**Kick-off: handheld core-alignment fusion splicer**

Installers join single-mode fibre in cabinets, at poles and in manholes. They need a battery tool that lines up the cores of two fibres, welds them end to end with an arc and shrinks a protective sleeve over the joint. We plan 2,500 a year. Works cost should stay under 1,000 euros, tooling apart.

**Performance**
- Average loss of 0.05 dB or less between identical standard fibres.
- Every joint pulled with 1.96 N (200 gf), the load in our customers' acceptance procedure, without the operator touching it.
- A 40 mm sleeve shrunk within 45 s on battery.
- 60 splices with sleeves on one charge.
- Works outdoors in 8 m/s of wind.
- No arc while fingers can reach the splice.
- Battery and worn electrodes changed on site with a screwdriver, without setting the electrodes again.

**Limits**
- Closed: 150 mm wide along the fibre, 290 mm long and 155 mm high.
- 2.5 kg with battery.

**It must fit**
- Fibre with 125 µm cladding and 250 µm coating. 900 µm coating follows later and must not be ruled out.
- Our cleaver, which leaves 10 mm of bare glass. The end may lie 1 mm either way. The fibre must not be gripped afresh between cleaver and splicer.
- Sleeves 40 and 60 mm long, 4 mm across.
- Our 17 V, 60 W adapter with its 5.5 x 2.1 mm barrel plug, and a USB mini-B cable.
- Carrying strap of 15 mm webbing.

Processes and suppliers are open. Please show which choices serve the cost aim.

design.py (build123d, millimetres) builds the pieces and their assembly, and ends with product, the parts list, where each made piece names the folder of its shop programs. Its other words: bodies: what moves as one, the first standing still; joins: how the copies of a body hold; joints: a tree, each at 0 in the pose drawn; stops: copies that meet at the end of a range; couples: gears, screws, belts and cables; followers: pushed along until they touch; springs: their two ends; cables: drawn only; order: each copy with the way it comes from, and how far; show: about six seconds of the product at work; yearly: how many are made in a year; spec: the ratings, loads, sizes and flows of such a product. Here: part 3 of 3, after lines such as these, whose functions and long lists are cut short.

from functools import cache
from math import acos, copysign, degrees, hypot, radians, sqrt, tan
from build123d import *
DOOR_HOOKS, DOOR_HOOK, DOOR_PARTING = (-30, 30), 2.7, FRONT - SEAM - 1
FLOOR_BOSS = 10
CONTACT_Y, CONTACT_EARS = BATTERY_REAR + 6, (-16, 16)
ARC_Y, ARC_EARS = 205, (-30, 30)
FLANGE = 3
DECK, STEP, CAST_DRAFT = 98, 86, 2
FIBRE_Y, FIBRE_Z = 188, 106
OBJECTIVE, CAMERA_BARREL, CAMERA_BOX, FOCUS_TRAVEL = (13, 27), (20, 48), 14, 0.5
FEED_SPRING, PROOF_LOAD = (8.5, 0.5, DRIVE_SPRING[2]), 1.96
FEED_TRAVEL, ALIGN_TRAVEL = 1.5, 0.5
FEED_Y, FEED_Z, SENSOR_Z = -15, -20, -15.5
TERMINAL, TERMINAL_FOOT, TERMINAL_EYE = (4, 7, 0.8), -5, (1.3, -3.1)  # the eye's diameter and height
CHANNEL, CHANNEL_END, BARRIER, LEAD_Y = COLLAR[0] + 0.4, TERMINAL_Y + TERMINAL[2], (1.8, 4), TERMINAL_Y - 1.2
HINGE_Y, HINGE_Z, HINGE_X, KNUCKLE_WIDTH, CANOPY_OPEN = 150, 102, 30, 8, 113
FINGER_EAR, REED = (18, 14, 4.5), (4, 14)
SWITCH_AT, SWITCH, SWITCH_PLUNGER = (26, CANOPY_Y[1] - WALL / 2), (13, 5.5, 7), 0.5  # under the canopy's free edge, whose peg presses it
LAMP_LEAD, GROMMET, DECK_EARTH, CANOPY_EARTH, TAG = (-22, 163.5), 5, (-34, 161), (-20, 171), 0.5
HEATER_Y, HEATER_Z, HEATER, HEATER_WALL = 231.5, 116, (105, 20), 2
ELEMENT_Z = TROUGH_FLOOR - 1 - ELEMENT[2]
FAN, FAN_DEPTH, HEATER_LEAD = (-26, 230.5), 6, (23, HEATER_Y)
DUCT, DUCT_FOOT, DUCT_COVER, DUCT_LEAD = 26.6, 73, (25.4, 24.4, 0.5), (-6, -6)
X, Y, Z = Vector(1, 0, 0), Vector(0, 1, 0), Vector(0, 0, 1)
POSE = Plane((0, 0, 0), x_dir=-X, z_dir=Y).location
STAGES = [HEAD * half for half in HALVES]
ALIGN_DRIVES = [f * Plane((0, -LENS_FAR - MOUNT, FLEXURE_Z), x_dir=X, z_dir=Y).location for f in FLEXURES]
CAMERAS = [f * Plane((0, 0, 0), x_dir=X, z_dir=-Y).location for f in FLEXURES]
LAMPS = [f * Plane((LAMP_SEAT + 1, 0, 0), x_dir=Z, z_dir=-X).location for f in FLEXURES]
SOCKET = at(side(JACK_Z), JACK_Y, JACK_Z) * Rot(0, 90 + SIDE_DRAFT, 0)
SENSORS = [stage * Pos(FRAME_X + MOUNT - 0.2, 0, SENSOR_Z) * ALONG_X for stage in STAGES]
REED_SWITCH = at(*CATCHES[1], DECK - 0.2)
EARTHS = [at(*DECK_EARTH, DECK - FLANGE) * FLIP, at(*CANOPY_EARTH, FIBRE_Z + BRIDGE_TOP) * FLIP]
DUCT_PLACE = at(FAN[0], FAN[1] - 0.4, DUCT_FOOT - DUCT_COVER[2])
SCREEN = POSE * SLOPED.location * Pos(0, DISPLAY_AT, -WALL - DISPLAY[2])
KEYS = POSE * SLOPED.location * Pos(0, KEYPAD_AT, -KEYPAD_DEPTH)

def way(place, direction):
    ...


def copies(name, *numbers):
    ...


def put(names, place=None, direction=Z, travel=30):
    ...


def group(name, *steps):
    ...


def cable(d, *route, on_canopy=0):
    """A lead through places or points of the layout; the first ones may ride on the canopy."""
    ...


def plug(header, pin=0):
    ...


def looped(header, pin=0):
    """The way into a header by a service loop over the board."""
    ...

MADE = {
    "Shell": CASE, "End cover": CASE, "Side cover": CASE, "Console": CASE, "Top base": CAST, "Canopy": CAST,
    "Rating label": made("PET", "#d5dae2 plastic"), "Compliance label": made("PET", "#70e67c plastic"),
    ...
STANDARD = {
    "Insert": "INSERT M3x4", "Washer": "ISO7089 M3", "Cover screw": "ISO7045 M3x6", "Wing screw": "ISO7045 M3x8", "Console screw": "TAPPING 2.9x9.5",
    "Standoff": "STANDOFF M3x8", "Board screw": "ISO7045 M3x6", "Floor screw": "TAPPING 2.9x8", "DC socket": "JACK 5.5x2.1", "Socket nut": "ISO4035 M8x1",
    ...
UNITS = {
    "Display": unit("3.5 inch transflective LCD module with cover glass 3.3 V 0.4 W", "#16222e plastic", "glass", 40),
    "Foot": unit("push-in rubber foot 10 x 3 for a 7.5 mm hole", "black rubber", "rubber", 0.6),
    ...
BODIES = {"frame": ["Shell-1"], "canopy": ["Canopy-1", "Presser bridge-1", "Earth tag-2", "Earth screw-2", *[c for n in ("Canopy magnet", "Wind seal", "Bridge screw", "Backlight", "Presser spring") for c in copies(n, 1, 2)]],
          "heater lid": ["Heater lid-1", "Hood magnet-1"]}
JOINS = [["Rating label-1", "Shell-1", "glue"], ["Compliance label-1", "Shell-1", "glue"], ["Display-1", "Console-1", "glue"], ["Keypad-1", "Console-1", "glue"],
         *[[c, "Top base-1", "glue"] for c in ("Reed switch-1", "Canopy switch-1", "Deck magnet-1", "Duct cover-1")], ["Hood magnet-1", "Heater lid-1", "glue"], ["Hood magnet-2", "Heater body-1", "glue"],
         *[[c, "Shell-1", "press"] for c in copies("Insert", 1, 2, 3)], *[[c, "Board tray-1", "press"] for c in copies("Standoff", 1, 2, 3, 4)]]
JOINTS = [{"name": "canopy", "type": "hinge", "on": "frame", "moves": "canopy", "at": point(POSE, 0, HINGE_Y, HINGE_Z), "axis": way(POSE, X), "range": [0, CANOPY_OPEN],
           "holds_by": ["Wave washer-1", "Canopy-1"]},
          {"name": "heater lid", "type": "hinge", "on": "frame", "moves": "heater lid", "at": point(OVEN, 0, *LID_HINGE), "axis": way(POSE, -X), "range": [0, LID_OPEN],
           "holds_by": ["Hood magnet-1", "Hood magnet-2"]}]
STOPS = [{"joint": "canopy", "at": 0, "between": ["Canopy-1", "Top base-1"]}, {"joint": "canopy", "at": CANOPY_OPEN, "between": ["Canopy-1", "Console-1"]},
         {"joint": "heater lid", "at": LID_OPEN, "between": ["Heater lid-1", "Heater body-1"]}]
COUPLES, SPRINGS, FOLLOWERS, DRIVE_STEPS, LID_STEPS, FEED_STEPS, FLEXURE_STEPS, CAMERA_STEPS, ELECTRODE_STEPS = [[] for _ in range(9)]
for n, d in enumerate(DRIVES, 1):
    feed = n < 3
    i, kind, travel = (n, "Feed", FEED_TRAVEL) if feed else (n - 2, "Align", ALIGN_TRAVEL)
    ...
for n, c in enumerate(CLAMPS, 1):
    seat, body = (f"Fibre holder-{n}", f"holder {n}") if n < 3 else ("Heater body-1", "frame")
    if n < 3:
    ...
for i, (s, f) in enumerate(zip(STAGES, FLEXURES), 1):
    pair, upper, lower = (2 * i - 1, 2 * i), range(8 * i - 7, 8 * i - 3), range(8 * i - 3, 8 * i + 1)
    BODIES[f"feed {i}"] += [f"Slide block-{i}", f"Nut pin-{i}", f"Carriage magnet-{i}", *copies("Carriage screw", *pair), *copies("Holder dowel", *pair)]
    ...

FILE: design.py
ORDER = [
    put("Shell-1"), put(copies("Insert", 1, 2, 3), POSE, -Z, 12), put(["Battery connector-1", "Arc transformer-1"], POSE, Z, 60),
    put("DC socket-1", SOCKET, Z, 16), put("Socket nut-1", SOCKET, -Z, 12),
    group("tray", put("Board tray-1"), put(copies("Standoff", 1, 2, 3, 4), POSE, -Z, 12)), put("@tray", POSE, Z, 60), put(copies("Floor screw", *range(1, 9)), POSE, Z, 60),
    put("Main board-1", POSE, Z, 30), put(copies("Board screw", 1, 2, 3, 4), POSE, Z, 30),
    group("top", put("Top base-1"), put(["Deck magnet-1", *copies("Grommet", 1, 2)], POSE, Z, 6), put(["Reed switch-1", "Canopy switch-1", "Fan-1", "Earth tag-1"], POSE, -Z, 40),
          put([*copies("Fan screw", 1, 2), "Earth screw-1"], POSE, -Z, 40), put("Duct cover-1", POSE, -Z, 20), *FEED_STEPS,
          group("optics", put("Lens block-1"), *FLEXURE_STEPS, put(copies("V-groove", 1, 2), POSE, Z, 8), *CAMERA_STEPS), put("@optics", POSE, -Z, 60), put(copies("Hanger screw", 1, 2), POSE, Z, 12),
          *ELECTRODE_STEPS, put(copies("Heater spring", 1, 2), POSE, Z, 10),
          group("heater", put("Heater body-1"), put("Heater trough-1", POSE, -Z, 20), put("Heater element-1", POSE, -Z, 20), put("Hood magnet-2", POSE, Z, 6), *LID_STEPS[2], *LID_STEPS[3]),
          put("@heater", POSE, Z, 18), put(copies("Heater screw", 1, 2), POSE, -Z, 40),
          group("hood", put("Heater lid-1"), put("Hood magnet-1", POSE, -Z, 5)), put("@hood", POSE, Z, 10), put("Heater pin-1", POSE, X, 30), put("Heater pin-2", POSE, -X, 30),
          group("bridge", put("Presser bridge-1"), *[put(f"Backlight-{i}", lamp_place, -Z, 8) for i, lamp_place in enumerate(LAMPS, 1)],
                put(copies("Presser", 1, 2), POSE, Z, 18), put(copies("Presser spring", 1, 2), POSE, Z, 8)),
          group("canopy", put("Canopy-1"), put(copies("Canopy magnet", 1, 2) + copies("Wind seal", 1, 2), POSE, -Z, 15), put("Earth tag-2", POSE, -Z, 28), put("Earth screw-2", POSE, -Z, 28),
                put("@bridge", POSE, -Z, 35), put(copies("Bridge screw", 1, 2), POSE, -Z, 28)),
          put("@canopy", POSE, (15 * Z - Y).normalized(), 30), put(copies("Wave washer", 1, 2), POSE, Z, 12), put("Canopy pin-1", POSE, X, 18), put("Canopy pin-2", POSE, -X, 18),
          group("console", put("Console-1"), put("Display-1", POSE, -Z, 35), put("Keypad-1", KEYS, Z, 5)), put("@console", POSE, Z, 45), put(copies("Console screw", 3, 4), POSE, -Z, 30)),
    put("@top", POSE, Z, 30), put(copies("Wing screw", 1, 2, 3, 4), POSE, -Z, 15), put(copies("Console screw", 1, 2), POSE, -Z, 75),
    put("Battery-1", POSE, -Y, 140), put("End cover-1") | {"path": [way(POSE, -Z * (DOOR_HOOK + 0.5)), way(POSE, -Y * 30)]},
    put("Side cover-1", POSE, -Z, 25), put(copies("Washer", 1, 2, 3), POSE, -Z, 5), put(copies("Cover screw", 1, 2, 3), POSE, -Z, 10),
    put(copies("Foot", 1, 2) + ["Rating label-1", "Compliance label-1"], POSE, -Z, 10)]

# Harness
# Every lead between top and shell is long enough to be joined with the top raised by 40.
SERVICE_LOOP, LOOP_Z = [(0, 11), (8, 20), (17, 12), (11, 1)], 58
CANOPY_LOOP = [(-18, 162, 120), (-12, 163, 124), (-5, 163, 124), (-2, 163, 121), (-5, 163, 118), (-15, 163, 118)]  # the earth lead pays it out as the canopy opens
MOTOR_TAIL, CAMERA_TAIL, SENSOR_TAIL, LAMP_TAIL = Pos(0, 0, -20), Pos(0, 0, CAMERA_BARREL[1] + CAMERA_BOX), Pos(0, 0, -8), Pos(0, 0, -4)
TAG_TAIL = Pos(0, 6.5, TAG)
ARC_LEADS = [[s * Pos(p) for p in ((0, LEAD_Y + 0.6, TERMINAL_EYE[1]), (0, LEAD_Y, -7), (0, LEAD_Y, -11.5), (-3.5, 23.5, -15), (-9, 24, -18), (-11, 24, -30))] for s in STAGES]
CABLES = [
    cable(2.5, CAMERAS[0] * CAMERA_TAIL, (0, 236, 54), (0, 222, 42), (4, 165, 42), (8.5, 142, 54), *plug("camera 1")),
    cable(2.5, CAMERAS[1] * CAMERA_TAIL, (-3, 138, 58), *looped("camera 2")),
    cable(2, ALIGN_DRIVES[0] * MOTOR_TAIL, (16, 240, 52), (25, 228, 48), (25, 145, 55), *plug("align 1")),
    cable(2, ALIGN_DRIVES[1] * MOTOR_TAIL, (-17, 135, 56), *looped("align 2")),

    cable(2, STAGES[0] * Pos(23, FEED_Y, FEED_Z - 5), (25, 168, 73), (36, 148, 58), *looped("feed 1")),
    cable(2, STAGES[1] * Pos(23, FEED_Y, FEED_Z - 5), (-25, 208, 73), (-33, 204, 66), (-36, 170, 58), (-37, 142, 57), *plug("feed 2")),
    cable(1.5, SENSORS[0] * SENSOR_TAIL, (21, 188, 87), (24.5, 188, 79), (28, 186, 70), (40, 150, 62), (40.5, 130, 59), *looped("home 1")),

    cable(1.5, SENSORS[1] * SENSOR_TAIL, (-21, 188, 87), (-24.5, 188, 79), (-28, 184, 70), (-40, 150, 62), (-40.5, 130, 59), *looped("home 2")),
    cable(1.5, REED_SWITCH * Pos(0, 0, -REED[1]), (52, 211, 72), (34, 195, 57), (31, 132, 59), *plug("canopy")),
    cable(1.5, (*SWITCH_AT, DECK - FLANGE - SWITCH[2]), (27, 219, 74), (31, 205, 48), (30, 150, 50), (28.5, 134, 56), *plug("canopy", -2.5)),
    cable(1.2, LAMPS[0] * LAMP_TAIL, (0, FIBRE_Y + 13, 123), (0, FIBRE_Y - 13, 123), LAMPS[1] * LAMP_TAIL, on_canopy=4),
    *[cable(1.2, *start, (13 + d, 170, 120), (12 + d, 163 - d, 116), (-14, 163 - d, 116), *[(LAMP_LEAD[0] + 0.6, LAMP_LEAD[1] - d, z) for z in (108, DECK + 2, DECK - 2, 88)],
            (d - 32, 140, 62), *looped("lamps", pin), on_canopy=len(start) + 3)
      for d, pin, start in ((-0.6, -1.5, [LAMPS[1] * LAMP_TAIL]), (0.6, 0, [LAMPS[0] * LAMP_TAIL, (1.5, FIBRE_Y + 13, 123), (1.5, FIBRE_Y - 9, 124)]))],
    # Canopy and top base are bonded to the board's ground, which is the arc's return.
    cable(1, EARTHS[1] * TAG_TAIL, *CANOPY_LOOP, *[(LAMP_LEAD[0] - 0.9, LAMP_LEAD[1], z) for z in (108, DECK + 2, DECK - 2, 91)], (-29, 157, 91), EARTHS[0] * TAG_TAIL, on_canopy=len(CANOPY_LOOP) + 1),
    cable(1.2, EARTHS[0] * TAG_TAIL, (-33, 153, 84), (-29, 138, 62), *looped("lamps", 1.5)),
    *[cable(1, (FAN[0] - 7, FAN[1] + 2 * d, DECK - FLANGE - FAN_DEPTH), *[DUCT_PLACE * Pos(DUCT_LEAD[0] + 0.6 * d, DUCT_LEAD[1], z) for z in (5, -4)],
            (d - 29, 205, 54), (d - 27, 150, 52), (d - 20, 126, 57), *plug("fan", 1.25 * d)) for d in (-1, 1)],
    cable(2.8, (*HEATER_LEAD, HEATER_Z + ELEMENT_Z), (*HEATER_LEAD, DECK), (*HEATER_LEAD, 90), (29, 228, 66), (26, 208, 38), (-26, 168, 42), (-35, 126, 58), *plug("heater")),
    cable(2.4, *ARC_LEADS[0], (-14, 216, 61), (-22, 232, 52), (-35, 230, 44), (-30, 215, 42), (-18, 211, 40), (-14, ARC_Y + 6, FLOOR_BOSS + 22)),
    cable(2.4, *ARC_LEADS[1], (14, 162, 62), (18, 156, 46), (32, 160, 34), (34, 178, 36), (20, 190, 41), (14, ARC_Y - 10, FLOOR_BOSS + 22)),
    cable(2.5, (-20, ARC_Y - 16, 26), (-28, 170, 32), (-42, 146, 52), (-43, 112, 60), *plug("arc")),
    cable(3, SCREEN * Pos(0, -26, 0), (0, 56, 66), *looped("display")),
    cable(2, KEYS, KEYS * Pos(0, 0, -6), (14, 42, 62), *looped("keypad")),
    cable(3, (-8, CONTACT_Y, FLOOR_BOSS + 16), (-10, 146, 36), (-31, 144, 48), (-27, 125, 58), (-34, 72, 58), *plug("battery")),
    cable(2.5, SOCKET * Pos(0, 0, -13), (34, 92, 33), (34, 70, 36.5), (28, 42, 37), (-24, 39, 46), (-34, 46, 56), *plug("socket"))]

SPEC = {"size": [260, 130, 137], "grams": 2200, "volts": 17, "watts": 60, "hot": {"Heater element-1": 200},
        "work": [{"drive": "feed motor 1", "by": "motor", "out": "feed 1", "travel": 2 * FEED_TRAVEL, "newtons": PROOF_LOAD, "rated": 40},
                 {"drive": "align motor 1", "by": "motor", "out": "align 1", "travel": 2 * ALIGN_TRAVEL, "newtons": 0.3, "rated": 40}],
        "swap": {"pull": way(POSE, -Y), "grip": "Battery-1", "tools": True, "undo": copies("Cover screw", 1, 2)}}

product = {
    "name": "Core alignment fusion splicer", "yearly": 2500,
    "pieces": {name: {"folder": name.lower().replace(" ", "_"), **piece} for name, piece in MADE.items()} | {name: {"bought": size} for name, size in STANDARD.items()} | UNITS,
    "bodies": BODIES, "joins": JOINS, "joints": JOINTS, "stops": STOPS, "couples": COUPLES, "followers": FOLLOWERS, "springs": SPRINGS, "cables": CABLES, "order": ORDER, "spec": SPEC,
    "show": [{"move": {"canopy": CANOPY_OPEN}, "seconds": 1}, {"move": {"clamp 1": 100, "clamp 2": 100}, "seconds": 0.5}, {"move": {"clamp 1": 0, "clamp 2": 0}, "seconds": 0.5},
             {"move": {"feed motor 1": 900, "feed motor 2": 900, "align motor 1": 120, "align motor 2": -120}, "seconds": 1},
             {"move": {"canopy": 0, "focus 1": 0.3, "focus 2": -0.3}, "seconds": 1}, {"light": True, "seconds": 0.7},
             {"move": {"canopy": CANOPY_OPEN, "heater lid": 100, "clamp 3": 100, "clamp 4": 100}, "seconds": 1}, {"move": {"heater lid": 0, "clamp 3": 0, "clamp 4": 0}, "seconds": 0.6}]}
